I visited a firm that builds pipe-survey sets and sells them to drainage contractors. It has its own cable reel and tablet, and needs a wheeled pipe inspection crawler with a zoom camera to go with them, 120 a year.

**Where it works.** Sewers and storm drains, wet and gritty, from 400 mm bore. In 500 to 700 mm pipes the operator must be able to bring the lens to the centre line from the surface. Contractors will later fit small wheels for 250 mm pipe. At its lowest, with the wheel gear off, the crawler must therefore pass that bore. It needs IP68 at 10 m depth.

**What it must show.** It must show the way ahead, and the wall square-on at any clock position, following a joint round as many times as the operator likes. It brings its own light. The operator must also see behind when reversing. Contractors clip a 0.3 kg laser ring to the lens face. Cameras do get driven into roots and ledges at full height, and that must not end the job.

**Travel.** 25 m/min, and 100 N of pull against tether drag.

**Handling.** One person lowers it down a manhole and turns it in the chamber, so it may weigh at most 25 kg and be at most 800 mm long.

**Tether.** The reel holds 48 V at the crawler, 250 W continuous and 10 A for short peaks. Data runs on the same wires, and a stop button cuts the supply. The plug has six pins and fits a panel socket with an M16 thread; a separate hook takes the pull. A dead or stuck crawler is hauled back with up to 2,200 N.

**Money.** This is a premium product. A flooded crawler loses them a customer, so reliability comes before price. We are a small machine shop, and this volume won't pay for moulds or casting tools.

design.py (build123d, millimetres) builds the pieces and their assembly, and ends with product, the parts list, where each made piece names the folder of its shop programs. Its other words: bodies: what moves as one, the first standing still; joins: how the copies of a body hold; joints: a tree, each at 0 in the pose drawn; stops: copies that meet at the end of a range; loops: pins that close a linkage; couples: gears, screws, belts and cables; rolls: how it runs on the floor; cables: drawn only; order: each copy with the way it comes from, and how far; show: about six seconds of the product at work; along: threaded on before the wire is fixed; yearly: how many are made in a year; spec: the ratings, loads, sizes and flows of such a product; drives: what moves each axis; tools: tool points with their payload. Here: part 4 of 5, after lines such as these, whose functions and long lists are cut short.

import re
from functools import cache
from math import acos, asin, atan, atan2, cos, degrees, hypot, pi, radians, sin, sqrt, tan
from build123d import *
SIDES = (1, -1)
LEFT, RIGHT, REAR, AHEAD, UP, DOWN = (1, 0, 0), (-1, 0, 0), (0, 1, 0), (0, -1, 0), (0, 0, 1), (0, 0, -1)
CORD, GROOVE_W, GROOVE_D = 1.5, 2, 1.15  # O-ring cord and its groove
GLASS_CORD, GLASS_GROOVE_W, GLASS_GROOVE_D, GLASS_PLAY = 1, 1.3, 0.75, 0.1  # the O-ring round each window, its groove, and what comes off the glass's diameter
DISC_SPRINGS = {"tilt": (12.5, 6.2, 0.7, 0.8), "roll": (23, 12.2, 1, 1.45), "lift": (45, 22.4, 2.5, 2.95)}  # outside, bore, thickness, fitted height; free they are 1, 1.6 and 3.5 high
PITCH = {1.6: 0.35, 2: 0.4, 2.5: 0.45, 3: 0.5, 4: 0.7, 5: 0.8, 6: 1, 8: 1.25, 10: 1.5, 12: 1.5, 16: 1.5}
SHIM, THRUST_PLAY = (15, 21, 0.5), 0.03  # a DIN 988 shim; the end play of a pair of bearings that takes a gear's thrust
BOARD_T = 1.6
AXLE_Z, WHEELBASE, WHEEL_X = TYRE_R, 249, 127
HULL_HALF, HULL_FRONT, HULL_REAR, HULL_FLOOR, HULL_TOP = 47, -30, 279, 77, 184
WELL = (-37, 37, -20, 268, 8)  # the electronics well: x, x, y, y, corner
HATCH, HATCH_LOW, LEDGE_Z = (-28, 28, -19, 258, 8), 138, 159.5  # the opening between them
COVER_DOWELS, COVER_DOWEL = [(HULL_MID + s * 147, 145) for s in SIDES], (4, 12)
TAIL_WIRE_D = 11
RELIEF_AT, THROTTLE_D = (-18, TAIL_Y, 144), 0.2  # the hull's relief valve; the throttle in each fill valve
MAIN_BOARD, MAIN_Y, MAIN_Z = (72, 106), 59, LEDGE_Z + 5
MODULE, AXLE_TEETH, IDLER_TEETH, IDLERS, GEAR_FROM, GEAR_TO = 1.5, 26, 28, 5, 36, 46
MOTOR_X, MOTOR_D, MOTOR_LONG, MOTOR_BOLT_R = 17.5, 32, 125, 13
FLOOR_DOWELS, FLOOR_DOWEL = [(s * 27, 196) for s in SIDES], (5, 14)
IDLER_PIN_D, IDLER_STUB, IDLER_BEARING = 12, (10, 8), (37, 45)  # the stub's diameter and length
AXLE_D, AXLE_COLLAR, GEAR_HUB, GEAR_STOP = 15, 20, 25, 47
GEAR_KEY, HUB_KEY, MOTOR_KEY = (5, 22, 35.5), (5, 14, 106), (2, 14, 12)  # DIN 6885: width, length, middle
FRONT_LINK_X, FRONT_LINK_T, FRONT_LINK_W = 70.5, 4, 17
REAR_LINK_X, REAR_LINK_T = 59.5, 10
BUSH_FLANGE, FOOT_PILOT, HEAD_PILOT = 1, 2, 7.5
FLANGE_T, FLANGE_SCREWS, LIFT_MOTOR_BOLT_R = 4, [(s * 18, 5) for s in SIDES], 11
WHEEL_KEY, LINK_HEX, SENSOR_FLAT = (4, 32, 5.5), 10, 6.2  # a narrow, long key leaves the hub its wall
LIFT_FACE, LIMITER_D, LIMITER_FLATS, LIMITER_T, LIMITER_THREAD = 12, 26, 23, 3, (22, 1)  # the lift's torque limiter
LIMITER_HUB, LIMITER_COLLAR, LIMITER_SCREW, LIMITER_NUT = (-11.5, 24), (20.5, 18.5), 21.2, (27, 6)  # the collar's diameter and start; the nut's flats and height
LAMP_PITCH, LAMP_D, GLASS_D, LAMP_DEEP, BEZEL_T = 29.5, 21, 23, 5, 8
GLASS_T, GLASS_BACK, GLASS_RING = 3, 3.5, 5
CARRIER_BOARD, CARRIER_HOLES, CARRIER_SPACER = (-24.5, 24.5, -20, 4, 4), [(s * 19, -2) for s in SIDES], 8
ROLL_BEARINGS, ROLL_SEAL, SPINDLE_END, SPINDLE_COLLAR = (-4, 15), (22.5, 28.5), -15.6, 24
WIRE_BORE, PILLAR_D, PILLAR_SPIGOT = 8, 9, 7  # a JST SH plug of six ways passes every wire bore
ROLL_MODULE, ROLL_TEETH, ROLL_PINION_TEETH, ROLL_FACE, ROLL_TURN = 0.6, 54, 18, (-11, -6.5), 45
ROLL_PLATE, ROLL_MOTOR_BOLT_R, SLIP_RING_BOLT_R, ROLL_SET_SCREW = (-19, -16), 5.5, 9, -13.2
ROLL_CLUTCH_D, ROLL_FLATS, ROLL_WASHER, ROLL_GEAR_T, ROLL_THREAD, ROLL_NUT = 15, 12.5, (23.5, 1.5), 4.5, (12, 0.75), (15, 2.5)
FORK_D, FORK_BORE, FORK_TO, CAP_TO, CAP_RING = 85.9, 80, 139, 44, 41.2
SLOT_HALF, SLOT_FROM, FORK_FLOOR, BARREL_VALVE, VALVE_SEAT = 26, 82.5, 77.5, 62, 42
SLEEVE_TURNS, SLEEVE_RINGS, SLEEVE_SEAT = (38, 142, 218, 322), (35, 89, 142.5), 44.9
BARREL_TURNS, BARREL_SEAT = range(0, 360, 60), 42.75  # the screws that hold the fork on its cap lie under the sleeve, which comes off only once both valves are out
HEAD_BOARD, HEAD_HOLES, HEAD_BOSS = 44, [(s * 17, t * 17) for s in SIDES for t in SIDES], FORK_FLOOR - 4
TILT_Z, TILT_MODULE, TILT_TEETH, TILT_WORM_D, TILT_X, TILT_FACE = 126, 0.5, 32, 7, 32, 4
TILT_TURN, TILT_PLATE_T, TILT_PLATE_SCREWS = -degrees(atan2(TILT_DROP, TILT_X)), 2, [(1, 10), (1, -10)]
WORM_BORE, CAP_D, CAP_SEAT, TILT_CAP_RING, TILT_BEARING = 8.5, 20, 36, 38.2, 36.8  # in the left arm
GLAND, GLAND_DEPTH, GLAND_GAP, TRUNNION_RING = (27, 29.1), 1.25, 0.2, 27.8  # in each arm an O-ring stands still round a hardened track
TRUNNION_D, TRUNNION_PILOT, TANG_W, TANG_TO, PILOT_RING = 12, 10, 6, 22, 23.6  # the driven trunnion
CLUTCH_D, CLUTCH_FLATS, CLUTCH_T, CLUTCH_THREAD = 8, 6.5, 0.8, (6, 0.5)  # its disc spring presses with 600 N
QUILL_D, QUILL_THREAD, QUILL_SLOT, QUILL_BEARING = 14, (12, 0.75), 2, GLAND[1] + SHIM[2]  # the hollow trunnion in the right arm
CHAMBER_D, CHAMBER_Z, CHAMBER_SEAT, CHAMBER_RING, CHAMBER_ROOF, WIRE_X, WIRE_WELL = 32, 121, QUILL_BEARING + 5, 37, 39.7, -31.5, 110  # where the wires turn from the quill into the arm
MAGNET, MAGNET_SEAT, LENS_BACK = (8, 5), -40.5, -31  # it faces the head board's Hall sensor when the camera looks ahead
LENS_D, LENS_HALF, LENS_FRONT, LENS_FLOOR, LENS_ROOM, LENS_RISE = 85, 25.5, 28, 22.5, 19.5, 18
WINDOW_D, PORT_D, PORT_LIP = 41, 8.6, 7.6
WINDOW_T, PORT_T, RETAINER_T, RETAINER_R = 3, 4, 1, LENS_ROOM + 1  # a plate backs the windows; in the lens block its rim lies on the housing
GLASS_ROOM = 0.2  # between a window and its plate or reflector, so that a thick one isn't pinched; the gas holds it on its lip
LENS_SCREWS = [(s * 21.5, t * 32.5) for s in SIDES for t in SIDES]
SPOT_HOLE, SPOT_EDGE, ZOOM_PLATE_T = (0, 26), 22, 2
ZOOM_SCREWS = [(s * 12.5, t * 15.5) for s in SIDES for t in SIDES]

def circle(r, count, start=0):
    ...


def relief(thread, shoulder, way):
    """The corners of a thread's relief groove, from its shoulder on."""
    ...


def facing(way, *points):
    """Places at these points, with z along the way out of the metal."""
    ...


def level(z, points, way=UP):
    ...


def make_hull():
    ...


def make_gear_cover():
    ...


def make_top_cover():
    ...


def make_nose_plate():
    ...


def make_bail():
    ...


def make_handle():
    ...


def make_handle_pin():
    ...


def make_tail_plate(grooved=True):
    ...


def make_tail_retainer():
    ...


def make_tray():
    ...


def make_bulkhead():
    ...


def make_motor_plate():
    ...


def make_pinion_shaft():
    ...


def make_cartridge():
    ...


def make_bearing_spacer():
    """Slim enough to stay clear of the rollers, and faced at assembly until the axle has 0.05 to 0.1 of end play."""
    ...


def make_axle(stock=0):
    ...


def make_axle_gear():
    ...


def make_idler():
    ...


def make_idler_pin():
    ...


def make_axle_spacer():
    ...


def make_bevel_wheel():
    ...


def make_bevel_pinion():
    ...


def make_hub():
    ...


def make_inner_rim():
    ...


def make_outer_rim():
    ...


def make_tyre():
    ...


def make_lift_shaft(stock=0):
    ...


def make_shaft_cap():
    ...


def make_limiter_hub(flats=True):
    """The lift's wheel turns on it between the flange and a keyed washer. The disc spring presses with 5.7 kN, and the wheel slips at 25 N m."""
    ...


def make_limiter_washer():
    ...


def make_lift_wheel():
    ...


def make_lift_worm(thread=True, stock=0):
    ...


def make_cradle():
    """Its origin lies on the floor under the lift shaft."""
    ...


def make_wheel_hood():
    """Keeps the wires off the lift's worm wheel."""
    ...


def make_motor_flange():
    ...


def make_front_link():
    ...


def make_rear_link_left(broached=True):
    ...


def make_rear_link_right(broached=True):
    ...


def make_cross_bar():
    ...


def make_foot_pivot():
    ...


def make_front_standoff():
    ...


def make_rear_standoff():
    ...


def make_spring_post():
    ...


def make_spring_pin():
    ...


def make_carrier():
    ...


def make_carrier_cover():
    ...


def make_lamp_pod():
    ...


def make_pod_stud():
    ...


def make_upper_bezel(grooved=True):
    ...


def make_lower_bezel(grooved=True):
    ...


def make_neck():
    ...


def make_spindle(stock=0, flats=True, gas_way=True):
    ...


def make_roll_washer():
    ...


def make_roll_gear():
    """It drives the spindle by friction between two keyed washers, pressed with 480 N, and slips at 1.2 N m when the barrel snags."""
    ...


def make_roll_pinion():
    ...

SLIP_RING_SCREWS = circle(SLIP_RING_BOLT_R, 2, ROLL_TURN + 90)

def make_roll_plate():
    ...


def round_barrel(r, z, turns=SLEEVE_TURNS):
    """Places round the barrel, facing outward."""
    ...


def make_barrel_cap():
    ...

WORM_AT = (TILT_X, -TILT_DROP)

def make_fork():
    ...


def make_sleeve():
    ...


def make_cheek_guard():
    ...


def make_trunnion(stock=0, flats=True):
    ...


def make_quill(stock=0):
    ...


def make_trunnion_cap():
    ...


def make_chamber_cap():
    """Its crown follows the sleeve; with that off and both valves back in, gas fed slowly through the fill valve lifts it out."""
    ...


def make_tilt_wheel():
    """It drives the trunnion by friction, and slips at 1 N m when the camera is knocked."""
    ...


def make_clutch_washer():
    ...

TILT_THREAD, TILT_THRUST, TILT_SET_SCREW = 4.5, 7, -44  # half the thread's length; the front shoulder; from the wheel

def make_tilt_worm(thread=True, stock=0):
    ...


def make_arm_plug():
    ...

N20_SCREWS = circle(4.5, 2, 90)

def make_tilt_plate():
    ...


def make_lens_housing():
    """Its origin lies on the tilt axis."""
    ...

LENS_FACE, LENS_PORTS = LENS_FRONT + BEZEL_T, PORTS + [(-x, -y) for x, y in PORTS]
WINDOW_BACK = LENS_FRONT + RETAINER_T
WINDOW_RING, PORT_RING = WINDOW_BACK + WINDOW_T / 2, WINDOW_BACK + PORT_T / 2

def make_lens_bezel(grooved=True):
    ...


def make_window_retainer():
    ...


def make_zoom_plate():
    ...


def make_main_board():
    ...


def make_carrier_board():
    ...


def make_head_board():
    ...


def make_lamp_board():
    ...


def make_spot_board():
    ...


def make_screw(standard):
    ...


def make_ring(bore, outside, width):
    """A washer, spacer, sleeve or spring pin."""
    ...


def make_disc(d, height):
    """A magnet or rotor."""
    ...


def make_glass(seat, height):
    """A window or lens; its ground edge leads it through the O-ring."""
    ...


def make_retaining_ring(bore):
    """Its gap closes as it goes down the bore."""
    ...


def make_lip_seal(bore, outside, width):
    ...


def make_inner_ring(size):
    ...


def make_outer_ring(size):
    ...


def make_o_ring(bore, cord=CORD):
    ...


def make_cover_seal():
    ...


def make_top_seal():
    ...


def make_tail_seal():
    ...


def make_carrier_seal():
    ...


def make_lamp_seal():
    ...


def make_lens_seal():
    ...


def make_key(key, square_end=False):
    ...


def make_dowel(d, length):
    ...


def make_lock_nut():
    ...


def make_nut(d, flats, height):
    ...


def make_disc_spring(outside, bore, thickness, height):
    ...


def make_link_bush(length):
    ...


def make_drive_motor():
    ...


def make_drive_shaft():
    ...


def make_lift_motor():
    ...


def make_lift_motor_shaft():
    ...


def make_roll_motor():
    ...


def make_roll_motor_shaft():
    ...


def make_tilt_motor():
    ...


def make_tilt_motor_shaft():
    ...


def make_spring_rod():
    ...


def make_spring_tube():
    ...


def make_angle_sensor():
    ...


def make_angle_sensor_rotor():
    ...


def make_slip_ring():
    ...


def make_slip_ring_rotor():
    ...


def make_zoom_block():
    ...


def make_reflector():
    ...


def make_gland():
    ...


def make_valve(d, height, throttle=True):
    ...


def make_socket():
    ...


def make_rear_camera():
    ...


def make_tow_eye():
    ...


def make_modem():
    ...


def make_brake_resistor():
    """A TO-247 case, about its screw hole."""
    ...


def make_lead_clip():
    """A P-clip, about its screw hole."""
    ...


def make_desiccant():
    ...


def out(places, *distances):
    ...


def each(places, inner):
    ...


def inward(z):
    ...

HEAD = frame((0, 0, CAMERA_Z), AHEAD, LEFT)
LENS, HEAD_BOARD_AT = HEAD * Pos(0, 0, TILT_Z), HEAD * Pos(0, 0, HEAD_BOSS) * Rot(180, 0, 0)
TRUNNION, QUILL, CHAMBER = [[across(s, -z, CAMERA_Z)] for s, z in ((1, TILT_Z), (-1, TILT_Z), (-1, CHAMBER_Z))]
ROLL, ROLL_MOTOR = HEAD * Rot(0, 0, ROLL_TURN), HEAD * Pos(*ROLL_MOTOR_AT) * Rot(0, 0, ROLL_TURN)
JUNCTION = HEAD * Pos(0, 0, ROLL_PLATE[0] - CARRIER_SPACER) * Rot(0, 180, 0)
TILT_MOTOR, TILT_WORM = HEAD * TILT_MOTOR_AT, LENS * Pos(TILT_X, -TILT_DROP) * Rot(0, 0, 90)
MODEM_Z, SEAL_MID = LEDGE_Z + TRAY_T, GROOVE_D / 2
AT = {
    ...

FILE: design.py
    "Rotor grommet": out([ROLL], ROLL_FACE[0]),
    "Carrier spacer": each([HEAD], level(ROLL_PLATE[0], CARRIER_HOLES, DOWN)),
    "Carrier board": [JUNCTION], "Carrier board screw": each([JUNCTION], level(BOARD_T, CARRIER_HOLES)),
    "Slip ring screw": each([HEAD], level(ROLL_PLATE[0] - 2, SLIP_RING_SCREWS, DOWN)),

    "Barrel cap": [HEAD], "Fork": [HEAD], "Sleeve": [HEAD],
    "Barrel ring": out([HEAD], CAP_RING),
    "Head board": [HEAD_BOARD_AT],
    "Head board screw": each([HEAD_BOARD_AT], level(BOARD_T, HEAD_HOLES)),
    "Barrel screw": each([HEAD], round_barrel(BARREL_SEAT, SLEEVE_RINGS[0], BARREL_TURNS)),
    "Cap screw": each([HEAD], round_barrel(SLEEVE_SEAT, SLEEVE_RINGS[0])),
    "Sleeve screw": each([HEAD], round_barrel(SLEEVE_SEAT, SLEEVE_RINGS[1]) + round_barrel(SLEEVE_SEAT, SLEEVE_RINGS[2])),
    "Cheek guard": [HEAD, HEAD * Rot(0, 0, 180)], "Arm plug": [HEAD * Pos(*WORM_AT)],
    "Barrel valve": each([HEAD], facing(REAR, (0, VALVE_SEAT, BARREL_VALVE))),
    "Relief valve": facing(REAR, RELIEF_AT) + each([HEAD], facing(AHEAD, (0, -VALVE_SEAT, BARREL_VALVE))),
    "Trunnion": TRUNNION, "Trunnion cap": TRUNNION, "Tilt wheel": out(TRUNNION, TILT_X), "Quill": QUILL, "Chamber cap": CHAMBER,
    "Trunnion ring": out(TRUNNION, TRUNNION_RING), "Pilot ring": out(TRUNNION, PILOT_RING), "Trunnion cap ring": out(TRUNNION, TILT_CAP_RING),
    "Trunnion washer": each(TRUNNION, inward(LENS_ROOM)), "Trunnion screw": each(TRUNNION, inward(LENS_ROOM - 1)),
    "Clutch washer": out(TRUNNION, TILT_X), "Clutch spring": out(TRUNNION, TILT_X + CLUTCH_T), "Clutch nut": out(TRUNNION, TILT_X + CLUTCH_T + DISC_SPRINGS["tilt"][3]),
    "Quill ring": out(QUILL, TRUNNION_RING), "Quill shim": out(QUILL, GLAND[1]), "Chamber ring": out(CHAMBER, CHAMBER_RING),
    "Quill bearing inner": out(QUILL, QUILL_BEARING), "Quill bearing outer": out(QUILL, QUILL_BEARING),
    "Tilt bearing inner": out(TRUNNION, TILT_BEARING), "Tilt bearing outer": out(TRUNNION, TILT_BEARING),
    "Tilt worm": [TILT_WORM], "Tilt plate": [TILT_MOTOR], "Tilt motor": [TILT_MOTOR],
    "Tilt motor shaft": out([TILT_WORM], FORK_FLOOR - TILT_PLATE_T - TILT_Z),
    "Tilt set screw": each([TILT_WORM], facing(LEFT, (4, 0, TILT_SET_SCREW))),
    "Trunnion liner": out(QUILL, LENS_ROOM + 0.5), "Index magnet": out([LENS], MAGNET_SEAT),
    "Wire liner": [HEAD * Pos(WIRE_X, 0, FORK_FLOOR)],
    "Tilt motor screw": each([TILT_MOTOR], level(TILT_PLATE_T, N20_SCREWS)),
    "Tilt plate screw": each([TILT_MOTOR], level(0, TILT_PLATE_SCREWS, DOWN)),
    "Lens housing": [LENS], "Lens bezel": [LENS],
    "Lens seal": out([LENS], LENS_FRONT - SEAL_MID),
    "Lens window": out([LENS], WINDOW_BACK + GLASS_ROOM), "Window ring": out([LENS], WINDOW_RING), "Window retainer": out([LENS], LENS_FRONT),
    "Lens screw": each([LENS], level(LENS_FACE - 3.8, LENS_SCREWS)),
    "Zoom plate": out([LENS], LENS_FLOOR), "Zoom block": out([LENS], LENS_FLOOR),
    "Zoom screw": each([LENS], level(LENS_FLOOR + ZOOM_PLATE_T, ZOOM_SCREWS)),
}

SCREWS = {
    "Gear cover screw": "ISO4762 M3x12", "Top screw": "ISO10642 M3x12", "Valve block screw": "ISO10642 M3x16", "Nose screw": "ISO4762 M4x10",
    "Lug screw": "ISO4762 M4x12", "Bail screw": "ISO7380 M5x12", "Handle screw": "ISO7380 M4x16", "Tail screw": "ISO4762 M4x20",
    "Tail ear screw": "ISO4762 M4x16", "Spot screw": "ISO7045 M2x8", "Main board screw": "ISO4762 M3x12", "Tray screw": "ISO4762 M3x8",
    "Modem screw": "ISO4762 M3x10", "Floor screw": "ISO4762 M4x12", "Drive motor screw": "ISO10642 M3x10", "Motor plate screw": "ISO4762 M4x12",
    "Cartridge screw": "ISO4762 M3x10", "Gear screw": "ISO7380 M5x12", "Hub screw": "ISO7380 M6x16", "Rim bolt": "ISO4762 M6x25",
    "Wheel screw": "ISO4762 M5x20", "Cradle screw": "ISO4762 M4x12", "Worm set screw": "ISO4026 M3x4", "Lift motor screw": "ISO10642 M3x10",
    "Flange screw": "ISO4762 M4x12", "Wheel set screw": "ISO4026 M3x4", "Sensor screw": "ISO4762 M3x8", "Shaft cap screw": "ISO4762 M3x8",
    "Shaft screw": "ISO7380 M4x10", "Cross bar screw": "ISO7380 M3x16", "Clip screw": "ISO7380 M4x8", "Foot pivot screw": "ISO4762 M4x10",
    "Standoff screw": "ISO4762 M4x10", "Foot screw": "ISO7380 M5x8", "Pivot screw": "ISO7380 M5x8", "Spring post screw": "ISO7380 M4x25",
    "Spring pin screw": "ISO7380 M4x12", "Carrier screw": "ISO10642 M3x10", "Carrier plug": "ISO4026 M8x8", "Pod screw": "ISO4027 M8x16",
    "Lamp board screw": "ISO7045 M2x6", "Crown screw": "ISO4762 M2.5x8", "Apron screw": "ISO4762 M3x8", "Bezel screw": "ISO4762 M3x30",
    "Neck screw": "ISO4762 M4x25", "Barrel screw": "ISO10642 M3x10", "Roll motor screw": "ISO10642 M2x6", "Slip ring screw": "ISO4762 M2.5x5",
    "Head board screw": "ISO4762 M3x6", "Cap screw": "ISO10642 M2x10", "Sleeve screw": "ISO10642 M2x6", "Tilt motor screw": "ISO7046 M1.6x4",
    "Tilt plate screw": "ISO4762 M2x6", "Lens screw": "ISO4762 M2.5x10", "Zoom screw": "ISO10642 M2x6",
    "Hood screw": "ISO4762 M2.5x8", "Roll set screw": "ISO4026 M2.5x3", "Tilt set screw": "ISO4026 M2x3", "Stud screw": "ISO4762 M4x35",
    "Carrier board screw": "ISO4762 M3x16", "Trunnion screw": "ISO7380 M4x8", "Retainer screw": "ISO7045 M2x4", "Resistor screw": "ISO4762 M3x10",
    "Lead clip screw": "ISO4762 M3x6",
}
O_RINGS = {"Cartridge ring": 39.5, "Shaft cap ring": 18.5, "Pod ring": 6.5, "Neck ring": 55, "Barrel ring": 77.5, "Trunnion ring": 12, "Pilot ring": 7.5,
           "Trunnion cap ring": 17.5, "Quill ring": 14, "Chamber ring": 29.5}
GLASS_RINGS = {"Window ring": 40.5, "Glass ring": 22.5, "Port ring": 8.3}

if __name__ == "__main__":
    assembly = Compound(children=[
        *[at * make_hull() for at in AT["Hull"]],  # Hull
        *[at * make_top_cover() for at in AT["Top cover"]],  # Top cover
        *[at * make_nose_plate() for at in AT["Nose plate"]],  # Nose plate
        *[at * make_tail_plate() for at in AT["Tail plate"]],  # Tail plate
        *[at * make_bulkhead() for at in AT["Bulkhead"]],  # Bulkhead
        *[at * make_gear_cover() for at in AT["Gear cover"]],  # Gear cover
        *[at * make_cover_seal() for at in AT["Gear cover seal"]],  # Gear cover seal
        *[at * make_dowel(*COVER_DOWEL) for at in AT["Cover dowel"]],  # Cover dowel
        *[at * make_screw(SCREWS["Gear cover screw"]) for at in AT["Gear cover screw"]],  # Gear cover screw
        *[at * make_top_seal() for at in AT["Top seal"]],  # Top seal
        *[at * make_screw(SCREWS["Top screw"]) for at in AT["Top screw"]],  # Top screw
        *[at * make_screw(SCREWS["Valve block screw"]) for at in AT["Valve block screw"]],  # Valve block screw
        *[at * make_valve(17, 8) for at in AT["Hull valve"]],  # Hull valve
        *[at * make_gland() for at in AT["Cable gland"]],  # Cable gland
        *[at * make_screw(SCREWS["Nose screw"]) for at in AT["Nose screw"]],  # Nose screw
        *[at * make_screw(SCREWS["Lug screw"]) for at in AT["Lug screw"]],  # Lug screw
        *[at * make_bail() for at in AT["Bail"]],  # Bail
        *[at * make_screw(SCREWS["Bail screw"]) for at in AT["Bail screw"]],  # Bail screw
        *[at * make_handle() for at in AT["Handle"]],  # Handle
        *[at * make_handle_pin() for at in AT["Handle pin"]],  # Handle pin
        *[at * make_screw(SCREWS["Handle screw"]) for at in AT["Handle screw"]],  # Handle screw
        *[at * make_tail_seal() for at in AT["Tail seal"]],  # Tail seal
        *[at * make_screw(SCREWS["Tail screw"]) for at in AT["Tail screw"]],  # Tail screw
        *[at * make_screw(SCREWS["Tail ear screw"]) for at in AT["Tail ear screw"]],  # Tail ear screw
        *[at * make_socket() for at in AT["Tether socket"]],  # Tether socket
        *[at * make_ring(9.4, TAIL_WIRE_D - 0.1, HULL_REAR - WELL[3]) for at in AT["Tail liner"]],  # Tail liner
        *[at * make_rear_camera() for at in AT["Rear camera"]],  # Rear camera
        *[at * make_tow_eye() for at in AT["Tow eye"]],  # Tow eye
        *[at * make_ring(2.2, 4, 2) for at in AT["Tail spacer"]],  # Tail spacer
        *[at * make_spot_board() for at in AT["Spot board"]],  # Spot board
        *[at * make_screw(SCREWS["Spot screw"]) for at in AT["Spot screw"]],  # Spot screw
        *[at * make_glass(PORT_D, PORT_T) for at in AT["Port lens"]],  # Port lens
        *[at * make_o_ring(GLASS_RINGS["Port ring"], GLASS_CORD) for at in AT["Port ring"]],  # Port ring
        *[at * make_tail_retainer() for at in AT["Tail retainer"]],  # Tail retainer
        *[at * make_screw(SCREWS["Retainer screw"]) for at in AT["Retainer screw"]],  # Retainer screw
        *[at * make_brake_resistor() for at in AT["Brake resistor"]],  # Brake resistor
        *[at * make_screw(SCREWS["Resistor screw"]) for at in AT["Resistor screw"]],  # Resistor screw
        *[at * make_lead_clip() for at in AT["Lead clip"]],  # Lead clip
        *[at * make_screw(SCREWS["Lead clip screw"]) for at in AT["Lead clip screw"]],  # Lead clip screw
        *[at * make_ring(3.2, 6, MAIN_Z - LEDGE_Z) for at in AT["Main spacer"]],  # Main spacer
        *[at * make_main_board() for at in AT["Main board"]],  # Main board
        *[at * make_screw(SCREWS["Main board screw"]) for at in AT["Main board screw"]],  # Main board screw
        *[at * make_tray() for at in AT["Tray"]],  # Tray
        *[at * make_screw(SCREWS["Tray screw"]) for at in AT["Tray screw"]],  # Tray screw
        *[at * make_modem() for at in AT["Modem"]],  # Modem
        *[at * make_screw(SCREWS["Modem screw"]) for at in AT["Modem screw"]],  # Modem screw
        *[at * make_nut(3, 5.5, 2.4) for at in AT["Modem nut"]],  # Modem nut
        *[at * make_desiccant() for at in AT["Desiccant"]],  # Desiccant
        *[at * make_dowel(*FLOOR_DOWEL) for at in AT["Floor dowel"]],  # Floor dowel
        *[at * make_ring(4.1, 7.2, 1) for at in AT["Floor seal"]],  # Floor seal
        *[at * make_screw(SCREWS["Floor screw"]) for at in AT["Floor screw"]],  # Floor screw
        *[at * make_motor_plate() for at in AT["Motor plate"]],  # Motor plate
        *[at * make_screw(SCREWS["Motor plate screw"]) for at in AT["Motor plate screw"]],  # Motor plate screw
        *[at * make_drive_motor() for at in AT["Drive motor"]],  # Drive motor
        *[at * make_drive_shaft() for at in AT["Drive motor shaft"]],  # Drive motor shaft
        *[at * make_screw(SCREWS["Drive motor screw"]) for at in AT["Drive motor screw"]],  # Drive motor screw
        *[at * make_pinion_shaft() for at in AT["Pinion shaft"]],  # Pinion shaft
        *[at * make_bevel_pinion() for at in AT["Bevel pinion"]],  # Bevel pinion
        *[at * make_inner_ring("6902") for at in AT["Pinion bearing inner"]],  # Pinion bearing inner
        *[at * make_outer_ring("6902") for at in AT["Pinion bearing outer"]],  # Pinion bearing outer
        *[at * make_ring(20, 27.9, 1) for at in AT["Pinion shim"]],  # Pinion shim
        *[at * make_ring(1.8, 3, 18) for at in AT["Pinion pin"]],  # Pinion pin
        *[at * make_bevel_wheel() for at in AT["Bevel wheel"]],  # Bevel wheel
        *[at * make_axle_spacer() for at in AT["Axle spacer"]],  # Axle spacer
        *[at * make_axle() for at in AT["Axle"]],  # Axle
        *[at * make_axle_gear() for at in AT["Axle gear"]],  # Axle gear
        *[at * make_cartridge() for at in AT["Cartridge"]],  # Cartridge
        *[at * make_bearing_spacer() for at in AT["Bearing spacer"]],  # Bearing spacer
        *[at * make_hub() for at in AT["Hub"]],  # Hub
        *[at * make_o_ring(O_RINGS["Cartridge ring"]) for at in AT["Cartridge ring"]],  # Cartridge ring
        *[at * make_screw(SCREWS["Cartridge screw"]) for at in AT["Cartridge screw"]],  # Cartridge screw
        *[at * make_inner_ring("NJ202") for at in AT["Axle bearing inner"]],  # Axle bearing inner
        *[at * make_outer_ring("NJ202") for at in AT["Axle bearing outer"]],  # Axle bearing outer
        *[at * make_lip_seal(AXLE_COLLAR, 35, 5) for at in AT["Axle seal"]],  # Axle seal
        *[at * make_retaining_ring(35) for at in AT["Axle retaining ring"]],  # Axle retaining ring
        *[at * make_key(GEAR_KEY, square_end=True) for at in AT["Gear key"]],  # Gear key
        *[at * make_ring(*SHIM) for at in AT["Gear shim"]],  # Gear shim
        *[at * make_ring(5.5, 18, 2) for at in AT["Gear washer"]],  # Gear washer
        *[at * make_screw(SCREWS["Gear screw"]) for at in AT["Gear screw"]],  # Gear screw
        *[at * make_idler() for at in AT["Idler"]],  # Idler
        *[at * make_inner_ring("6001") for at in AT["Idler bearing inner"]],  # Idler bearing inner
        *[at * make_outer_ring("6001") for at in AT["Idler bearing outer"]],  # Idler bearing outer
        *[at * make_ring(IDLER_PIN_D + 0.1, 16, HULL_HALF - IDLER_BEARING[1]) for at in AT["Idler spacer"]],  # Idler spacer
        *[at * make_idler_pin() for at in AT["Idler pin"]],  # Idler pin
        *[at * make_key(HUB_KEY) for at in AT["Hub key"]],  # Hub key
        *[at * make_ring(6.4, 20, 2) for at in AT["Hub washer"]],  # Hub washer
        *[at * make_screw(SCREWS["Hub screw"]) for at in AT["Hub screw"]],  # Hub screw
        *[at * make_inner_rim() for at in AT["Inner rim"]],  # Inner rim
        *[at * make_outer_rim() for at in AT["Outer rim"]],  # Outer rim
        *[at * make_tyre() for at in AT["Tyre"]],  # Tyre
        *[at * make_screw(SCREWS["Rim bolt"]) for at in AT["Rim bolt"]],  # Rim bolt
        *[at * make_ring(6.4, 12, 1.6) for at in AT["Rim washer"]],  # Rim washer
        *[at * make_lock_nut() for at in AT["Rim nut"]],  # Rim nut

        *[at * make_screw(SCREWS["Wheel screw"]) for at in AT["Wheel screw"]],  # Wheel screw
        *[at * make_cradle() for at in AT["Cradle"]],  # Cradle
        *[at * make_screw(SCREWS["Cradle screw"]) for at in AT["Cradle screw"]],  # Cradle screw
        *[at * make_wheel_hood() for at in AT["Wheel hood"]],  # Wheel hood
        *[at * make_screw(SCREWS["Hood screw"]) for at in AT["Hood screw"]],  # Hood screw
        *[at * make_lift_worm() for at in AT["Lift worm"]],  # Lift worm
        *[at * make_inner_ring("7900") for at in AT["Worm bearing inner"]],  # Worm bearing inner
        *[at * make_outer_ring("7900") for at in AT["Worm bearing outer"]],  # Worm bearing outer
        *[at * make_screw(SCREWS["Worm set screw"]) for at in AT["Worm set screw"]],  # Worm set screw
        *[at * make_motor_flange() for at in AT["Motor flange"]],  # Motor flange
        *[at * make_lift_motor() for at in AT["Lift motor"]],  # Lift motor
        *[at * make_lift_motor_shaft() for at in AT["Lift motor shaft"]],  # Lift motor shaft
        *[at * make_screw(SCREWS["Lift motor screw"]) for at in AT["Lift motor screw"]],  # Lift motor screw
        *[at * make_screw(SCREWS["Flange screw"]) for at in AT["Flange screw"]],  # Flange screw
        *[at * make_lift_shaft() for at in AT["Lift shaft"]],  # Lift shaft
        *[at * make_lift_wheel() for at in AT["Lift wheel"]],  # Lift wheel
        *[at * make_limiter_hub() for at in AT["Limiter hub"]],  # Limiter hub
        *[at * make_limiter_washer() for at in AT["Limiter washer"]],  # Limiter washer
        *[at * make_disc_spring(*DISC_SPRINGS["lift"]) for at in AT["Limiter spring"]],  # Limiter spring
        *[at * make_nut(LIMITER_THREAD[0], *LIMITER_NUT) for at in AT["Limiter nut"]],  # Limiter nut
        *[at * make_rear_link_left() for at in AT["Rear link left"]],  # Rear link left
        *[at * make_rear_link_right() for at in AT["Rear link right"]],  # Rear link right
        *[at * make_cross_bar() for at in AT["Cross bar"]],  # Cross bar
        *[at * make_key(WHEEL_KEY) for at in AT["Wheel key"]],  # Wheel key
        *[at * make_screw(SCREWS["Wheel set screw"]) for at in AT["Wheel set screw"]],  # Wheel set screw
        *[at * make_angle_sensor() for at in AT["Angle sensor"]],  # Angle sensor
        *[at * make_angle_sensor_rotor() for at in AT["Angle sensor rotor"]],  # Angle sensor rotor
        *[at * make_screw(SCREWS["Sensor screw"]) for at in AT["Sensor screw"]],  # Sensor screw
        *[at * make_inner_ring("6801") for at in AT["Shaft bearing inner"]],  # Shaft bearing inner
        *[at * make_outer_ring("6801") for at in AT["Shaft bearing outer"]],  # Shaft bearing outer
        *[at * make_shaft_cap() for at in AT["Shaft cap"]],  # Shaft cap
        *[at * make_o_ring(O_RINGS["Shaft cap ring"]) for at in AT["Shaft cap ring"]],  # Shaft cap ring
        *[at * make_lip_seal(12, 20, 5) for at in AT["Shaft seal"]],  # Shaft seal
        *[at * make_retaining_ring(20) for at in AT["Shaft retaining ring"]],  # Shaft retaining ring
        *[at * make_screw(SCREWS["Shaft cap screw"]) for at in AT["Shaft cap screw"]],  # Shaft cap screw
        *[at * make_ring(4.3, 12, 1) for at in AT["Shaft washer"]],  # Shaft washer
        *[at * make_screw(SCREWS["Shaft screw"]) for at in AT["Shaft screw"]],  # Shaft screw
        *[at * make_screw(SCREWS["Cross bar screw"]) for at in AT["Cross bar screw"]],  # Cross bar screw
        *[at * make_screw(SCREWS["Clip screw"]) for at in AT["Clip screw"]],  # Clip screw
        *[at * make_link_bush(REAR_LINK_T) for at in AT["Rear bush"]],  # Rear bush
        *[at * make_link_bush(FRONT_LINK_T + BUSH_FLANGE) for at in AT["Front bush"]],  # Front bush
        *[at * make_front_link() for at in AT["Front link"]],  # Front link
        *[at * make_foot_pivot() for at in AT["Foot pivot"]],  # Foot pivot
        *[at * make_screw(SCREWS["Foot pivot screw"]) for at in AT["Foot pivot screw"]],  # Foot pivot screw
        *[at * make_front_standoff() for at in AT["Front standoff"]],  # Front standoff
        *[at * make_rear_standoff() for at in AT["Rear standoff"]],  # Rear standoff
        *[at * make_screw(SCREWS["Standoff screw"]) for at in AT["Standoff screw"]],  # Standoff screw
        *[at * make_ring(5.3, 12, 1) for at in AT["Foot washer"]],  # Foot washer
        *[at * make_screw(SCREWS["Foot screw"]) for at in AT["Foot screw"]],  # Foot screw
        *[at * make_ring(5.3, 12, 1) for at in AT["Pivot washer"]],  # Pivot washer
        *[at * make_screw(SCREWS["Pivot screw"]) for at in AT["Pivot screw"]],  # Pivot screw
        *[at * make_spring_rod() for at in AT["Gas spring rod"]],  # Gas spring rod
        *[at * make_spring_tube() for at in AT["Gas spring tube"]],  # Gas spring tube
        *[at * make_spring_post() for at in AT["Spring post"]],  # Spring post
        *[at * make_spring_pin() for at in AT["Spring pin"]],  # Spring pin
        *[at * make_ring(4.3, 12, 1) for at in AT["Spring washer"]],  # Spring washer
        *[at * make_screw(SCREWS["Spring post screw"]) for at in AT["Spring post screw"]],  # Spring post screw
        *[at * make_screw(SCREWS["Spring pin screw"]) for at in AT["Spring pin screw"]],  # Spring pin screw
        *[at * make_carrier() for at in AT["Carrier"]],  # Carrier
        *[at * make_carrier_cover() for at in AT["Carrier cover"]],  # Carrier cover
        *[at * make_lamp_pod() for at in AT["Lamp pod"]],  # Lamp pod
        *[at * make_upper_bezel() for at in AT["Upper bezel"]],  # Upper bezel
        *[at * make_lower_bezel() for at in AT["Lower bezel"]],  # Lower bezel
        *[at * make_carrier_seal() for at in AT["Carrier seal"]],  # Carrier seal
        *[at * make_screw(SCREWS["Carrier screw"]) for at in AT["Carrier screw"]],  # Carrier screw
        *[at * make_screw(SCREWS["Carrier plug"]) for at in AT["Carrier plug"]],  # Carrier plug
        *[at * make_pod_stud() for at in AT["Pod stud"]],  # Pod stud
        *[at * make_screw(SCREWS["Stud screw"]) for at in AT["Stud screw"]],  # Stud screw
        *[at * make_o_ring(O_RINGS["Pod ring"]) for at in AT["Pod ring"]],  # Pod ring
        *[at * make_screw(SCREWS["Pod screw"]) for at in AT["Pod screw"]],  # Pod screw
        *[at * make_lamp_board() for at in AT["Lamp board"]],  # Lamp board
        *[at * make_screw(SCREWS["Lamp board screw"]) for at in AT["Lamp board screw"]],  # Lamp board screw
        *[at * make_lamp_seal() for at in AT["Lamp seal"]],  # Lamp seal
        *[at * make_glass(GLASS_D, GLASS_T) for at in AT["Lamp glass"]],  # Lamp glass
        *[at * make_o_ring(GLASS_RINGS["Glass ring"], GLASS_CORD) for at in AT["Glass ring"]],  # Glass ring
        *[at * make_reflector() for at in AT["Reflector"]],  # Reflector
        *[at * make_screw(SCREWS["Crown screw"]) for at in AT["Crown screw"]],  # Crown screw
        *[at * make_screw(SCREWS["Apron screw"]) for at in AT["Apron screw"]],  # Apron screw
        *[at * make_ring(3.1, 7.5, 1) for at in AT["Bezel washer"]],  # Bezel washer
        *[at * make_screw(SCREWS["Bezel screw"]) for at in AT["Bezel screw"]],  # Bezel screw
        *[at * make_neck() for at in AT["Neck"]],  # Neck
        *[at * make_roll_plate() for at in AT["Roll plate"]],  # Roll plate
        *[at * make_spindle() for at in AT["Spindle"]],  # Spindle
        *[at * make_roll_gear() for at in AT["Roll gear"]],  # Roll gear
        *[at * make_o_ring(O_RINGS["Neck ring"]) for at in AT["Neck ring"]],  # Neck ring
        *[at * make_screw(SCREWS["Neck screw"]) for at in AT["Neck screw"]],  # Neck screw
        *[at * make_inner_ring("6804") for at in AT["Roll bearing inner"]],  # Roll bearing inner
        *[at * make_outer_ring("6804") for at in AT["Roll bearing outer"]],  # Roll bearing outer
        *[at * make_lip_seal(SPINDLE_COLLAR, 35, 6) for at in AT["Roll seal"]],  # Roll seal
        *[at * make_retaining_ring(35) for at in AT["Roll retaining ring"]],  # Roll retaining ring
        *[at * make_roll_washer() for at in AT["Roll washer"]],  # Roll washer
        *[at * make_disc_spring(*DISC_SPRINGS["roll"]) for at in AT["Roll spring"]],  # Roll spring
        *[at * make_nut(ROLL_THREAD[0], *ROLL_NUT) for at in AT["Roll nut"]],  # Roll nut
        *[at * make_roll_pinion() for at in AT["Roll pinion"]],  # Roll pinion
        *[at * make_screw(SCREWS["Roll set screw"]) for at in AT["Roll set screw"]],  # Roll set screw
        *[at * make_roll_motor() for at in AT["Roll motor"]],  # Roll motor
        *[at * make_roll_motor_shaft() for at in AT["Roll motor shaft"]],  # Roll motor shaft
        *[at * make_screw(SCREWS["Roll motor screw"]) for at in AT["Roll motor screw"]],  # Roll motor screw
        *[at * make_slip_ring() for at in AT["Slip ring"]],  # Slip ring
        *[at * make_slip_ring_rotor() for at in AT["Slip ring rotor"]],  # Slip ring rotor
        *[at * make_screw(SCREWS["Slip ring screw"]) for at in AT["Slip ring screw"]],  # Slip ring screw
        *[at * make_ring(5.7, WIRE_BORE + 0.2, 5) for at in AT["Rotor grommet"]],  # Rotor grommet
        *[at * make_ring(3.2, 6, CARRIER_SPACER) for at in AT["Carrier spacer"]],  # Carrier spacer
        *[at * make_carrier_board() for at in AT["Carrier board"]],  # Carrier board
        *[at * make_screw(SCREWS["Carrier board screw"]) for at in AT["Carrier board screw"]],  # Carrier board screw
        *[at * make_barrel_cap() for at in AT["Barrel cap"]],  # Barrel cap
        *[at * make_fork() for at in AT["Fork"]],  # Fork
        *[at * make_sleeve() for at in AT["Sleeve"]],  # Sleeve
        *[at * make_o_ring(O_RINGS["Barrel ring"]) for at in AT["Barrel ring"]],  # Barrel ring
        *[at * make_head_board() for at in AT["Head board"]],  # Head board
        *[at * make_screw(SCREWS["Head board screw"]) for at in AT["Head board screw"]],  # Head board screw
        *[at * make_screw(SCREWS["Barrel screw"]) for at in AT["Barrel screw"]],  # Barrel screw
        *[at * make_screw(SCREWS["Cap screw"]) for at in AT["Cap screw"]],  # Cap screw
        *[at * make_screw(SCREWS["Sleeve screw"]) for at in AT["Sleeve screw"]],  # Sleeve screw
        *[at * make_cheek_guard() for at in AT["Cheek guard"]],  # Cheek guard
        *[at * make_arm_plug() for at in AT["Arm plug"]],  # Arm plug
        *[at * make_valve(12, 14) for at in AT["Barrel valve"]],  # Barrel valve
        *[at * make_valve(12, 10, throttle=False) for at in AT["Relief valve"]],  # Relief valve
        *[at * make_trunnion() for at in AT["Trunnion"]],  # Trunnion
        *[at * make_trunnion_cap() for at in AT["Trunnion cap"]],  # Trunnion cap
        *[at * make_tilt_wheel() for at in AT["Tilt wheel"]],  # Tilt wheel
        *[at * make_o_ring(O_RINGS["Trunnion ring"]) for at in AT["Trunnion ring"]],  # Trunnion ring
        *[at * make_o_ring(O_RINGS["Trunnion cap ring"]) for at in AT["Trunnion cap ring"]],  # Trunnion cap ring
        *[at * make_o_ring(O_RINGS["Pilot ring"]) for at in AT["Pilot ring"]],  # Pilot ring
        *[at * make_ring(4.3, 12, 1) for at in AT["Trunnion washer"]],  # Trunnion washer
        *[at * make_screw(SCREWS["Trunnion screw"]) for at in AT["Trunnion screw"]],  # Trunnion screw
        *[at * make_clutch_washer() for at in AT["Clutch washer"]],  # Clutch washer
        *[at * make_disc_spring(*DISC_SPRINGS["tilt"]) for at in AT["Clutch spring"]],  # Clutch spring
        *[at * make_nut(6, 10, 3) for at in AT["Clutch nut"]],  # Clutch nut
        *[at * make_quill() for at in AT["Quill"]],  # Quill
        *[at * make_o_ring(O_RINGS["Quill ring"]) for at in AT["Quill ring"]],  # Quill ring
        *[at * make_ring(*SHIM) for at in AT["Quill shim"]],  # Quill shim
        *[at * make_inner_ring("6801") for at in AT["Quill bearing inner"]],  # Quill bearing inner
        *[at * make_outer_ring("6801") for at in AT["Quill bearing outer"]],  # Quill bearing outer
        *[at * make_chamber_cap() for at in AT["Chamber cap"]],  # Chamber cap
        *[at * make_o_ring(O_RINGS["Chamber ring"]) for at in AT["Chamber ring"]],  # Chamber ring
        *[at * make_disc(*MAGNET) for at in AT["Index magnet"]],  # Index magnet
        *[at * make_inner_ring("684") for at in AT["Tilt bearing inner"]],  # Tilt bearing inner
        *[at * make_outer_ring("684") for at in AT["Tilt bearing outer"]],  # Tilt bearing outer
        *[at * make_tilt_worm() for at in AT["Tilt worm"]],  # Tilt worm
        *[at * make_tilt_plate() for at in AT["Tilt plate"]],  # Tilt plate
        *[at * make_tilt_motor() for at in AT["Tilt motor"]],  # Tilt motor
        *[at * make_tilt_motor_shaft() for at in AT["Tilt motor shaft"]],  # Tilt motor shaft
        *[at * make_screw(SCREWS["Tilt set screw"]) for at in AT["Tilt set screw"]],  # Tilt set screw
        *[at * make_ring(7.1, WIRE_BORE - 0.1, 14) for at in AT["Trunnion liner"]],  # Trunnion liner
        *[at * make_ring(7.1, WIRE_BORE - 0.1, 27) for at in AT["Wire liner"]],  # Wire liner
        *[at * make_screw(SCREWS["Tilt motor screw"]) for at in AT["Tilt motor screw"]],  # Tilt motor screw
        *[at * make_screw(SCREWS["Tilt plate screw"]) for at in AT["Tilt plate screw"]],  # Tilt plate screw
        *[at * make_lens_housing() for at in AT["Lens housing"]],  # Lens housing
        *[at * make_lens_bezel() for at in AT["Lens bezel"]],  # Lens bezel
        *[at * make_lens_seal() for at in AT["Lens seal"]],  # Lens seal
        *[at * make_glass(WINDOW_D, WINDOW_T) for at in AT["Lens window"]],  # Lens window
        *[at * make_o_ring(GLASS_RINGS["Window ring"], GLASS_CORD) for at in AT["Window ring"]],  # Window ring
        *[at * make_window_retainer() for at in AT["Window retainer"]],  # Window retainer
        *[at * make_screw(SCREWS["Lens screw"]) for at in AT["Lens screw"]],  # Lens screw
        *[at * make_zoom_plate() for at in AT["Zoom plate"]],  # Zoom plate
        *[at * make_zoom_block() for at in AT["Zoom block"]],  # Zoom block
        *[at * make_screw(SCREWS["Zoom screw"]) for at in AT["Zoom screw"]],  # Zoom screw
    ])


# The product

def copies(*names):
    return [f"{name}-{k + 1}" for name in names for k in range(len(AT[name]))]


def share(k, parts, *names):
    """The k-th of so many equal shares of these pieces' copies: one side's, or one wheel's."""
    return [copy for name in names for copy in copies(name)[k * len(AT[name]) // parts:(k + 1) * len(AT[name]) // parts]]


def paired(a, b, how):
    """Joins each copy of a to the copy of b that carries it."""
    return [[copy, copies(b)[k * len(AT[b]) // len(AT[a])], how] for k, copy in enumerate(copies(a))]


def made(material, finish, *names, **more):
    return {name: {"folder": name.lower().replace(" ", "_"), "material": material, "finish": finish, **more} for name in names}


def bought(name, finish, material, grams, *threads):
    return {"bought": name, "finish": finish, "material": material, "grams": grams, **({"threads": list(threads)} if threads else {})}


def thread(d, start, end, male=False, pitch=None):
    return {"male": male, "d": d, "pitch": pitch or PITCH[d], "from": start, "to": end}


def face_threads(d, points, depth):
    return [thread(d, (*p, 0), (*p, -depth)) for p in points]


def put(names, way=None, travel=30, **more):
    return {"put": [names] if isinstance(names, str) else names, **({"from": way, "travel": travel} if way else {}), **more}


def stretched(names):
    """An O-ring, opened over a shaft's end or inside a bore into its groove."""
    return put(names, in_place="opened")


def group(name, *steps):
    return {"group": name, "steps": list(steps)}


def hinge(name, on, at, axis, moves=None, **more):
    return {"name": name, "type": "hinge", "on": on, "moves": moves or name, "at": at, "axis": axis, **more}


def cable(d, body, *points, finish="black rubber"):
    """Each point is (x, y, z), then its direction if it has to run straight there, then its body if that changes."""
    through = []
    for k, (x, y, z, *rest) in enumerate(points):
        way = Vector(*points[min(k + 1, len(points) - 1)][:3]) - Vector(*points[max(k - 1, 0)][:3])
        body = rest[1] if rest[1:] else body
        through.append([body, [x, y, z], [round(v, 3) for v in (Vector(rest[0]) if rest else way).normalized()]])
    return {"d": d, "finish": finish, "through": through}


ALU, BLUE, BLACK, BRIGHT = "aluminium 6061-T6", "#0a96e6 anodised aluminium", "#141417 anodised aluminium", "aluminium"
STEEL, RUBBER = "stainless steel", "black rubber"
HANDS = list(enumerate(zip(SIDES, ("left", "right"))))
CORNERS = [(2 * i + j, s, y, f"{hand} {end} wheel") for i, (s, hand) in HANDS for j, (y, end) in enumerate(((0, "front"), (WHEELBASE, "rear")))]
DRIVE_MOTOR = "DC gear motor 32 mm, 48 V 80 W 6700 rpm, 72:1, keyed shaft, with Hall encoder"
LIFT_MOTOR = "DC gear motor 28 mm, 48 V 20 W 6000 rpm, 100:1, with Hall encoder"
ROLL_GEARMOTOR = "DC gear motor 16 mm, 12 V 2 W 5000 rpm, 166:1, with Hall encoder"
TILT_GEARMOTOR = "DC gear motor N20, 12 V 1.5 W 18000 rpm, 100:1, with Hall encoder"
GAS_SPRING, SLIP_RING = "stainless gas spring 15/6, stroke 60, 70 N, eyes 8", "capsule slip ring 12.5 mm, 12 ways of 2 A"
SENSOR, WORM_BEARING = "hollow-shaft potentiometer 10k, bore 14 with a flat", "angular contact ball bearing 7900 A5, 10 x 22 x 6"
AXLE_BEARING = "cylindrical roller bearing NJ 202, 15 x 35 x 11"

PIECES = {
    **made(ALU, BLUE, "Hull", "Gear cover", "Top cover", "Nose plate", "Tail plate", "Shaft cap", "Cross bar", "Carrier", "Carrier cover",
           "Lamp pod", "Neck", "Barrel cap", "Fork", "Sleeve", "Trunnion cap", "Chamber cap", "Lens housing"),
    **made(ALU, BRIGHT, "Bulkhead", "Motor plate", "Cartridge", "Axle spacer", "Hub", "Cradle", "Motor flange", "Upper bezel", "Lower bezel", "Roll plate",
           "Lens bezel", "Outer rim"),
    **made(ALU, BLACK, "Inner rim"),
    **made("aluminium 5052-H32", BRIGHT, "Tray", "Tail retainer"),
    **made("aluminium 5052-H32", BLACK, "Zoom plate", "Window retainer"),
    **made("stainless steel 304", STEEL, "Bail", "Handle", "Front link", "Rear link left", "Rear link right", "Clutch washer", "Roll washer", "Limiter washer"),
    **made("stainless steel 303", STEEL, "Handle pin", "Idler pin", "Bearing spacer", "Foot pivot", "Front standoff", "Rear standoff", "Spring post",
           "Spring pin", "Pod stud", "Roll pinion"),
    **made("stainless steel 420", STEEL, "Axle", "Lift shaft", "Spindle", "Trunnion", "Quill", "Tilt worm"),
    **made("alloy steel 42CrMo4", "blackened steel", "Pinion shaft", "Axle gear", "Idler", "Lift worm", "Limiter hub"),
    **made("phosphor bronze", "bronze", "Arm plug"),
    **made("brass C360", "brass", "Roll gear"),
    **made("brass C260", "brass", "Tilt plate"),
    **made("acetal (POM)", "black plastic", "Cheek guard"),
    **made("PA12", "black plastic", "Wheel hood"),
    **made("FR4", "green", "Main board", "Carrier board", "Head board"),
    **made("FR4", "white", "Lamp board", "Spot board"),
    **{name: {"bought": standard, "finish": STEEL} for name, standard in SCREWS.items()},
    "Tilt motor screw": bought(SCREWS["Tilt motor screw"], STEEL, "stainless steel 304", 0.1, thread(1.6, (0, 0, -0.8), (0, 0, -4), male=True)),
    "Pod screw": bought(f"cone point set screw {SCREWS['Pod screw']}", STEEL, "stainless steel 304", 4, thread(8, (0, 0, 0), (0, 0, -13), male=True)),
    **{f"{use} bearing {ring}": {"bought": f"BEARING {size}"} for ring in ("inner", "outer")
       for use, size in (("Idler", 6001), ("Pinion", 6902), ("Shaft", 6801), ("Roll", 6804), ("Tilt", 684), ("Quill", 6801))},
    "Worm bearing inner": bought(WORM_BEARING, "steel", "steel C45", 3), "Worm bearing outer": bought(WORM_BEARING, "steel", "steel C45", 7),
    "Axle bearing inner": bought(AXLE_BEARING, "steel", "steel C45", 12), "Axle bearing outer": bought(AXLE_BEARING, "steel", "steel C45", 36),
    **{name: {"bought": f"ORING {bore}x{CORD}"} for name, bore in O_RINGS.items()},
    **{name: {"bought": f"ORING {bore}x{GLASS_CORD}"} for name, bore in GLASS_RINGS.items()},
    **{name: bought(f"O-ring {bore} x {CORD} NBR", RUBBER, "rubber NBR", round(bore / 140, 1)) for name, bore in (
        ("Gear cover seal", 218), ("Top seal", 228), ("Tail seal", 70), ("Carrier seal", 65), ("Lamp seal", 62), ("Lens seal", 65))},
    "Axle seal": bought("pressure shaft seal 20 x 35 x 5 NBR, 5 bar, with dust lip", RUBBER, "rubber NBR", 4),
    "Shaft seal": bought("pressure shaft seal 12 x 20 x 5 NBR, 5 bar, with dust lip", RUBBER, "rubber NBR", 2),
    "Roll seal": bought("pressure shaft seal 24 x 35 x 6 NBR, 5 bar, with dust lip", RUBBER, "rubber NBR", 5),
    **{f"{use} retaining ring": {**bought(f"retaining ring without lugs for a DIN 472 groove, bore {bore}", STEEL, "stainless spring steel 301", grams), "flexible": True}
       for use, bore, grams in (("Axle", 35, 4), ("Roll", 35, 4), ("Shaft", 20, 0.9))},
    "Floor seal": bought("bonded sealing washer M4, stainless and NBR", STEEL, "stainless steel 304", 0.2),
    "Bezel washer": bought("bonded sealing washer M3, stainless and NBR", STEEL, "stainless steel 304", 0.2),
    "Rim washer": {"bought": "ISO7089 M6", "finish": STEEL}, "Rim nut": {"bought": "ISO7040 M6", "finish": STEEL},
    "Modem nut": {"bought": "ISO4032 M3", "finish": STEEL},
    **{name: bought("washer 5.3 x 12 x 1", STEEL, "stainless steel 304", 0.7) for name in ("Foot washer", "Pivot washer")},
    **{name: {"bought": f"ISO2338 {d}x{length}", "finish": STEEL} for name, (d, length) in (("Cover dowel", COVER_DOWEL), ("Floor dowel", FLOOR_DOWEL))},
    "Pinion pin": bought("spring pin ISO 8752 3 x 18", "blackened steel", "spring steel", 0.7),
    "Pinion shim": bought("shim washer DIN 988 20 x 28 x 1", "steel", "spring steel", 2.4),
    **{name: bought("shim washer DIN 988 15 x 21 x 0.5", "steel", "spring steel", 0.7) for name in ("Gear shim", "Quill shim")},
    "Idler spacer": bought("inner-ring bearing spacer 12 x 16 x 2", "steel", "steel C45", 1.4),
    "Gear washer": bought("large washer DIN 440 R M5", STEEL, "stainless steel 304", 3.6),
    **{name: bought("large washer DIN 9021 M4", STEEL, "stainless steel 304", 0.8) for name in ("Shaft washer", "Spring washer", "Trunnion washer")},
    "Hub washer": bought("washer 6.4 x 20 x 2", STEEL, "stainless steel 304", 4),
    "Main spacer": bought("nylon spacer 3.2 x 6 x 5", "white plastic", "PA6", 0.1),
    "Carrier spacer": bought("nylon spacer 3.2 x 6 x 8", "white plastic", "PA6", 0.2),
    "Wire liner": bought("slit silicone grommet sleeve 7.1 x 7.9 x 27", "white plastic", "silicone", 0.3),
    "Tail liner": bought("silicone grommet sleeve 9.4 x 10.9 x 11", "white plastic", "silicone", 0.3),
    "Rotor grommet": bought("slit silicone grommet sleeve 5.7 x 8.2 x 5", "white plastic", "silicone", 0.2),
    "Trunnion liner": bought("slit silicone grommet sleeve 7.1 x 7.9 x 14", "white plastic", "silicone", 0.2),
    "Clutch spring": bought("disc spring DIN 2093 A 12.5 x 6.2 x 0.7", "blackened steel", "spring steel", 0.5),
    "Roll spring": bought("disc spring DIN 2093 23 x 12.2 x 1", "blackened steel", "spring steel", 2.3),
    "Limiter spring": bought("disc spring DIN 2093 A 45 x 22.4 x 2.5", "blackened steel", "spring steel", 23),
    **{name: bought(f"thin nut M{d} x {pitch}, {flats} across flats, {height} high", "zinc steel", "steel C45", grams, thread(d, (0, 0, 0), (0, 0, height), pitch=pitch))
       for name, (d, pitch), (flats, height), grams in (("Roll nut", ROLL_THREAD, ROLL_NUT, 1.7), ("Limiter nut", LIMITER_THREAD, LIMITER_NUT, 12))},
    "Brake resistor": bought("power resistor TO-247, 22 ohm 140 W, insulated base", "black plastic", "PPS-GF40", 6),
    "Lead clip": bought("nylon P-clip for 4 mm", "black plastic", "PA6", 0.3),
    "Clutch nut": {"bought": "ISO4035 M6x0.5", "finish": STEEL}, "Index magnet": {"bought": "MAGNET 8x5"},
    "Tail spacer": bought("nylon spacer 2.2 x 4 x 2", "white plastic", "PA6", 0.1),
    **{name: bought(f"parallel key DIN 6885 {form} {w} x {w} x {length}", "steel", material, round(w * w * length / 135, 1))
       for name, (w, length, _), form, material in (("Gear key", GEAR_KEY, "AB", "steel C45"), ("Wheel key", WHEEL_KEY, "A", "steel C45"), ("Hub key", HUB_KEY, "A", "stainless steel 316"))},
    "Front bush": bought("flanged polymer bush 8 x 10 x 5", "grey plastic", "acetal (POM)", 0.3),
    "Rear bush": bought("flanged polymer bush 8 x 10 x 10", "grey plastic", "acetal (POM)", 0.5),
    "Tyre": bought("lug tyre 2.50-4, foam filled", RUBBER, "rubber NR", 850),
    "Bevel wheel": bought("stock bevel gear, module 1.5, 30 teeth, hardened, bore 15 with keyway", "blackened steel", "steel C45", 65),
    "Bevel pinion": bought("stock bevel gear, module 1.5, 15 teeth, hardened, bore 10 with pin hole", "blackened steel", "steel C45", 27),
    "Lift wheel": bought("stock worm wheel, module 1.5, 32 teeth, throated, CuSn12, no hub, bore 26", "bronze", "phosphor bronze", 142),
    "Tilt wheel": bought("stock worm wheel, module 0.5, 32 teeth, throated, CuSn12, recessed, bore 8", "bronze", "phosphor bronze", 4),
    "Drive motor": bought(DRIVE_MOTOR, "black paint", "steel C45", 560, *face_threads(3, circle(MOTOR_BOLT_R, 4, 45), 6.6)),
    "Drive motor shaft": bought(DRIVE_MOTOR, "steel", "steel C45", 11),
    "Lift motor": bought(LIFT_MOTOR, "steel", "steel C45", 230, *face_threads(3, circle(LIFT_MOTOR_BOLT_R, 4, 45), 6.6)),
    "Lift motor shaft": bought(LIFT_MOTOR, "steel", "steel C45", 5),
    "Roll motor": bought(ROLL_GEARMOTOR, "steel", "steel C45", 32, *face_threads(2, circle(ROLL_MOTOR_BOLT_R, 2, 90), 4.4)),
    "Roll motor shaft": bought(ROLL_GEARMOTOR, "steel", "steel C45", 1),
    "Tilt motor": bought(TILT_GEARMOTOR, "steel", "steel C45", 11, *face_threads(1.6, N20_SCREWS, 3)),
    "Tilt motor shaft": bought(TILT_GEARMOTOR, "steel", "steel C45", 1),
    "Gas spring tube": bought(GAS_SPRING, STEEL, "stainless steel 304", 65), "Gas spring rod": bought(GAS_SPRING, STEEL, "stainless steel 304", 24),
    "Angle sensor": bought(SENSOR, "black plastic", "PBT-GF30", 8), "Angle sensor rotor": bought(SENSOR, "white plastic", "acetal (POM)", 1),
    "Slip ring": bought(SLIP_RING, "black plastic", "PBT-GF30", 8), "Slip ring rotor": bought(SLIP_RING, "black plastic", "PBT-GF30", 3),
    "Zoom block": bought("zoom camera block 2 MP, 10x, autofocus, 12 V 3 W", "#20141a plastic", "PC", 85, *face_threads(2, ZOOM_SCREWS, 5)),
    "Rear camera": bought("barrel camera M12 with O-ring, IP68, 12 V 1 W", "black plastic", "stainless steel 304", 14, thread(12, (0, 0, 0), (0, 0, -16), male=True)),
    "Modem": bought("video encoder and power-line modem module, 48 V 4 W", "steel", "FR4", 28),
    "Desiccant": bought("silica gel pack 5 g, self-adhesive", "white plastic", "fabric", 5),
    "Tether socket": bought("power socket M16 with O-ring for the tether, 48 V, 6 pins of 10 A, IP68", STEEL, "stainless steel 316", 42, thread(16, (0, 0, 0), (0, 0, -11), male=True)),
    "Tow eye": bought("eye bolt DIN 580 M10, 230 kg", STEEL, "stainless steel 304", 105, thread(10, (0, 0, 0), (0, 0, -17), male=True)),
    "Cable gland": bought("cable gland M12 x 1.5 with O-ring, IP68, for 7 mm", "black plastic", "PA6", 5, thread(12, (0, 0, 0), (0, 0, -8), male=True)),
    "Hull valve": bought("gas fill valve M8 x 1 with O-ring, 0.2 mm throttle and 17 mm cap", STEEL, "stainless steel 304", 14, thread(8, (0, 0, 0), (0, 0, -7), male=True, pitch=1)),
    "Barrel valve": bought("gas fill valve M8 x 1 with O-ring, 0.2 mm throttle and 12 mm cap", STEEL, "stainless steel 304", 8, thread(8, (0, 0, 0), (0, 0, -7), male=True, pitch=1)),
    "Relief valve": bought("relief valve M8 x 1 with O-ring, 3 mm bore, opens at 2.5 bar", STEEL, "stainless steel 304", 7, thread(8, (0, 0, 0), (0, 0, -7), male=True, pitch=1)),
    "Lamp glass": bought("toughened glass disc 22.9 x 3", "clear", "glass", 3),
    "Lens window": bought("sapphire window 40.9 x 3", "clear", "glass", 15),
    "Port lens": bought("LED rod lens 8.5 x 4", "clear", "glass", 0.6),
    "Reflector": bought("triple LED reflector 23 mm", "chrome", "PC", 2),
}
PIECES["Quill"]["threads"] = [thread(QUILL_THREAD[0], (0, 0, LENS_ROOM), (0, 0, relief(QUILL_THREAD, LENS_HALF, -1)[-1][1]), True, QUILL_THREAD[1])]
PIECES["Lens housing"]["threads"] = [thread(QUILL_THREAD[0], (-LENS_HALF, 0, 0), (-LENS_ROOM, 0, 0), False, QUILL_THREAD[1])]

BODIES = {
    "hull": ["Hull-1"],
    **{name: share(k, 4, "Axle", "Axle gear", "Axle bearing inner", "Bearing spacer", "Gear shim", "Gear key", "Gear washer", "Gear screw", "Hub", "Hub key", "Hub washer", "Hub screw",
                   "Inner rim", "Outer rim", "Tyre", "Rim bolt", "Rim washer", "Rim nut", "Wheel screw") + share(k // 2, 2, "Bevel wheel" if y else "Axle spacer")
       for k, s, y, name in CORNERS},
    **{f"{hand} idler {j + 1}": share(i * IDLERS + j, 2 * IDLERS, "Idler", "Idler bearing outer") for i, (s, hand) in HANDS for j in range(IDLERS)},
    **{f"{hand} motor": share(i, 2, "Drive motor shaft", "Pinion shaft", "Pinion bearing inner", "Bevel pinion", "Pinion pin") for i, (s, hand) in HANDS},
    "lift arms": copies("Lift shaft", "Lift wheel", "Limiter hub", "Limiter washer", "Limiter spring", "Limiter nut",
                        "Wheel key", "Wheel set screw", "Angle sensor rotor", "Shaft bearing inner", "Rear link left",
                        "Rear link right", "Shaft washer", "Shaft screw", "Cross bar", "Cross bar screw", "Clip screw", "Rear bush", "Spring pin", "Spring pin screw"),
    "lift worm": copies("Lift worm", "Worm bearing inner", "Worm set screw", "Lift motor shaft"),
    **{f"{hand} front link": share(i, 2, "Front link", "Front bush") for i, (s, hand) in HANDS},
    **{f"{hand} spring {part}": share(i, 2, f"Gas spring {part}") for i, (s, hand) in HANDS for part in ("rod", "tube")},
    "carrier": copies("Carrier", "Carrier cover", "Carrier seal", "Carrier screw", "Carrier plug", "Lamp pod", "Pod stud", "Stud screw", "Pod ring", "Pod screw", "Upper bezel",
                      "Lower bezel", "Lamp board", "Lamp board screw", "Lamp seal", "Lamp glass", "Glass ring", "Reflector", "Crown screw", "Apron screw", "Bezel washer",
                      "Bezel screw", "Front standoff", "Rear standoff", "Standoff screw", "Pivot washer", "Pivot screw", "Neck", "Neck ring", "Neck screw",
                      "Roll bearing outer", "Roll seal", "Roll retaining ring", "Roll plate", "Roll motor", "Roll motor screw", "Slip ring", "Slip ring screw",
                      "Carrier spacer", "Carrier board", "Carrier board screw") + ["Cable gland-2"],
    "roll pinion": copies("Roll pinion", "Roll set screw", "Roll motor shaft"),
    "barrel": copies("Spindle", "Roll bearing inner", "Roll gear", "Roll washer", "Roll spring", "Roll nut", "Slip ring rotor", "Rotor grommet", "Barrel cap", "Barrel ring", "Head board",
                     "Head board screw", "Fork", "Barrel screw", "Sleeve", "Cap screw", "Sleeve screw", "Cheek guard", "Arm plug", "Barrel valve", "Trunnion cap", "Trunnion cap ring",
                     "Trunnion ring", "Quill ring", "Quill shim", "Quill bearing outer", "Chamber cap", "Chamber ring",
                     "Tilt bearing outer", "Wire liner", "Tilt plate", "Tilt motor", "Tilt motor screw", "Tilt plate screw") + ["Relief valve-2"],
    "tilt worm": copies("Tilt worm", "Tilt set screw", "Tilt motor shaft"),
    "lens block": copies("Lens housing", "Lens bezel", "Lens seal", "Lens window", "Lens screw", "Zoom plate", "Zoom block", "Zoom screw", "Trunnion", "Pilot ring", "Trunnion washer",
                         "Trunnion screw", "Tilt wheel", "Clutch washer", "Clutch spring", "Clutch nut", "Tilt bearing inner", "Quill", "Quill bearing inner",
                         "Trunnion liner", "Index magnet", "Window ring", "Window retainer")
                  + copies("Spot board")[:2] + copies("Spot screw")[:2] + copies("Port lens")[:6] + copies("Port ring")[:6],
    "handle": ["Handle-1"],
}
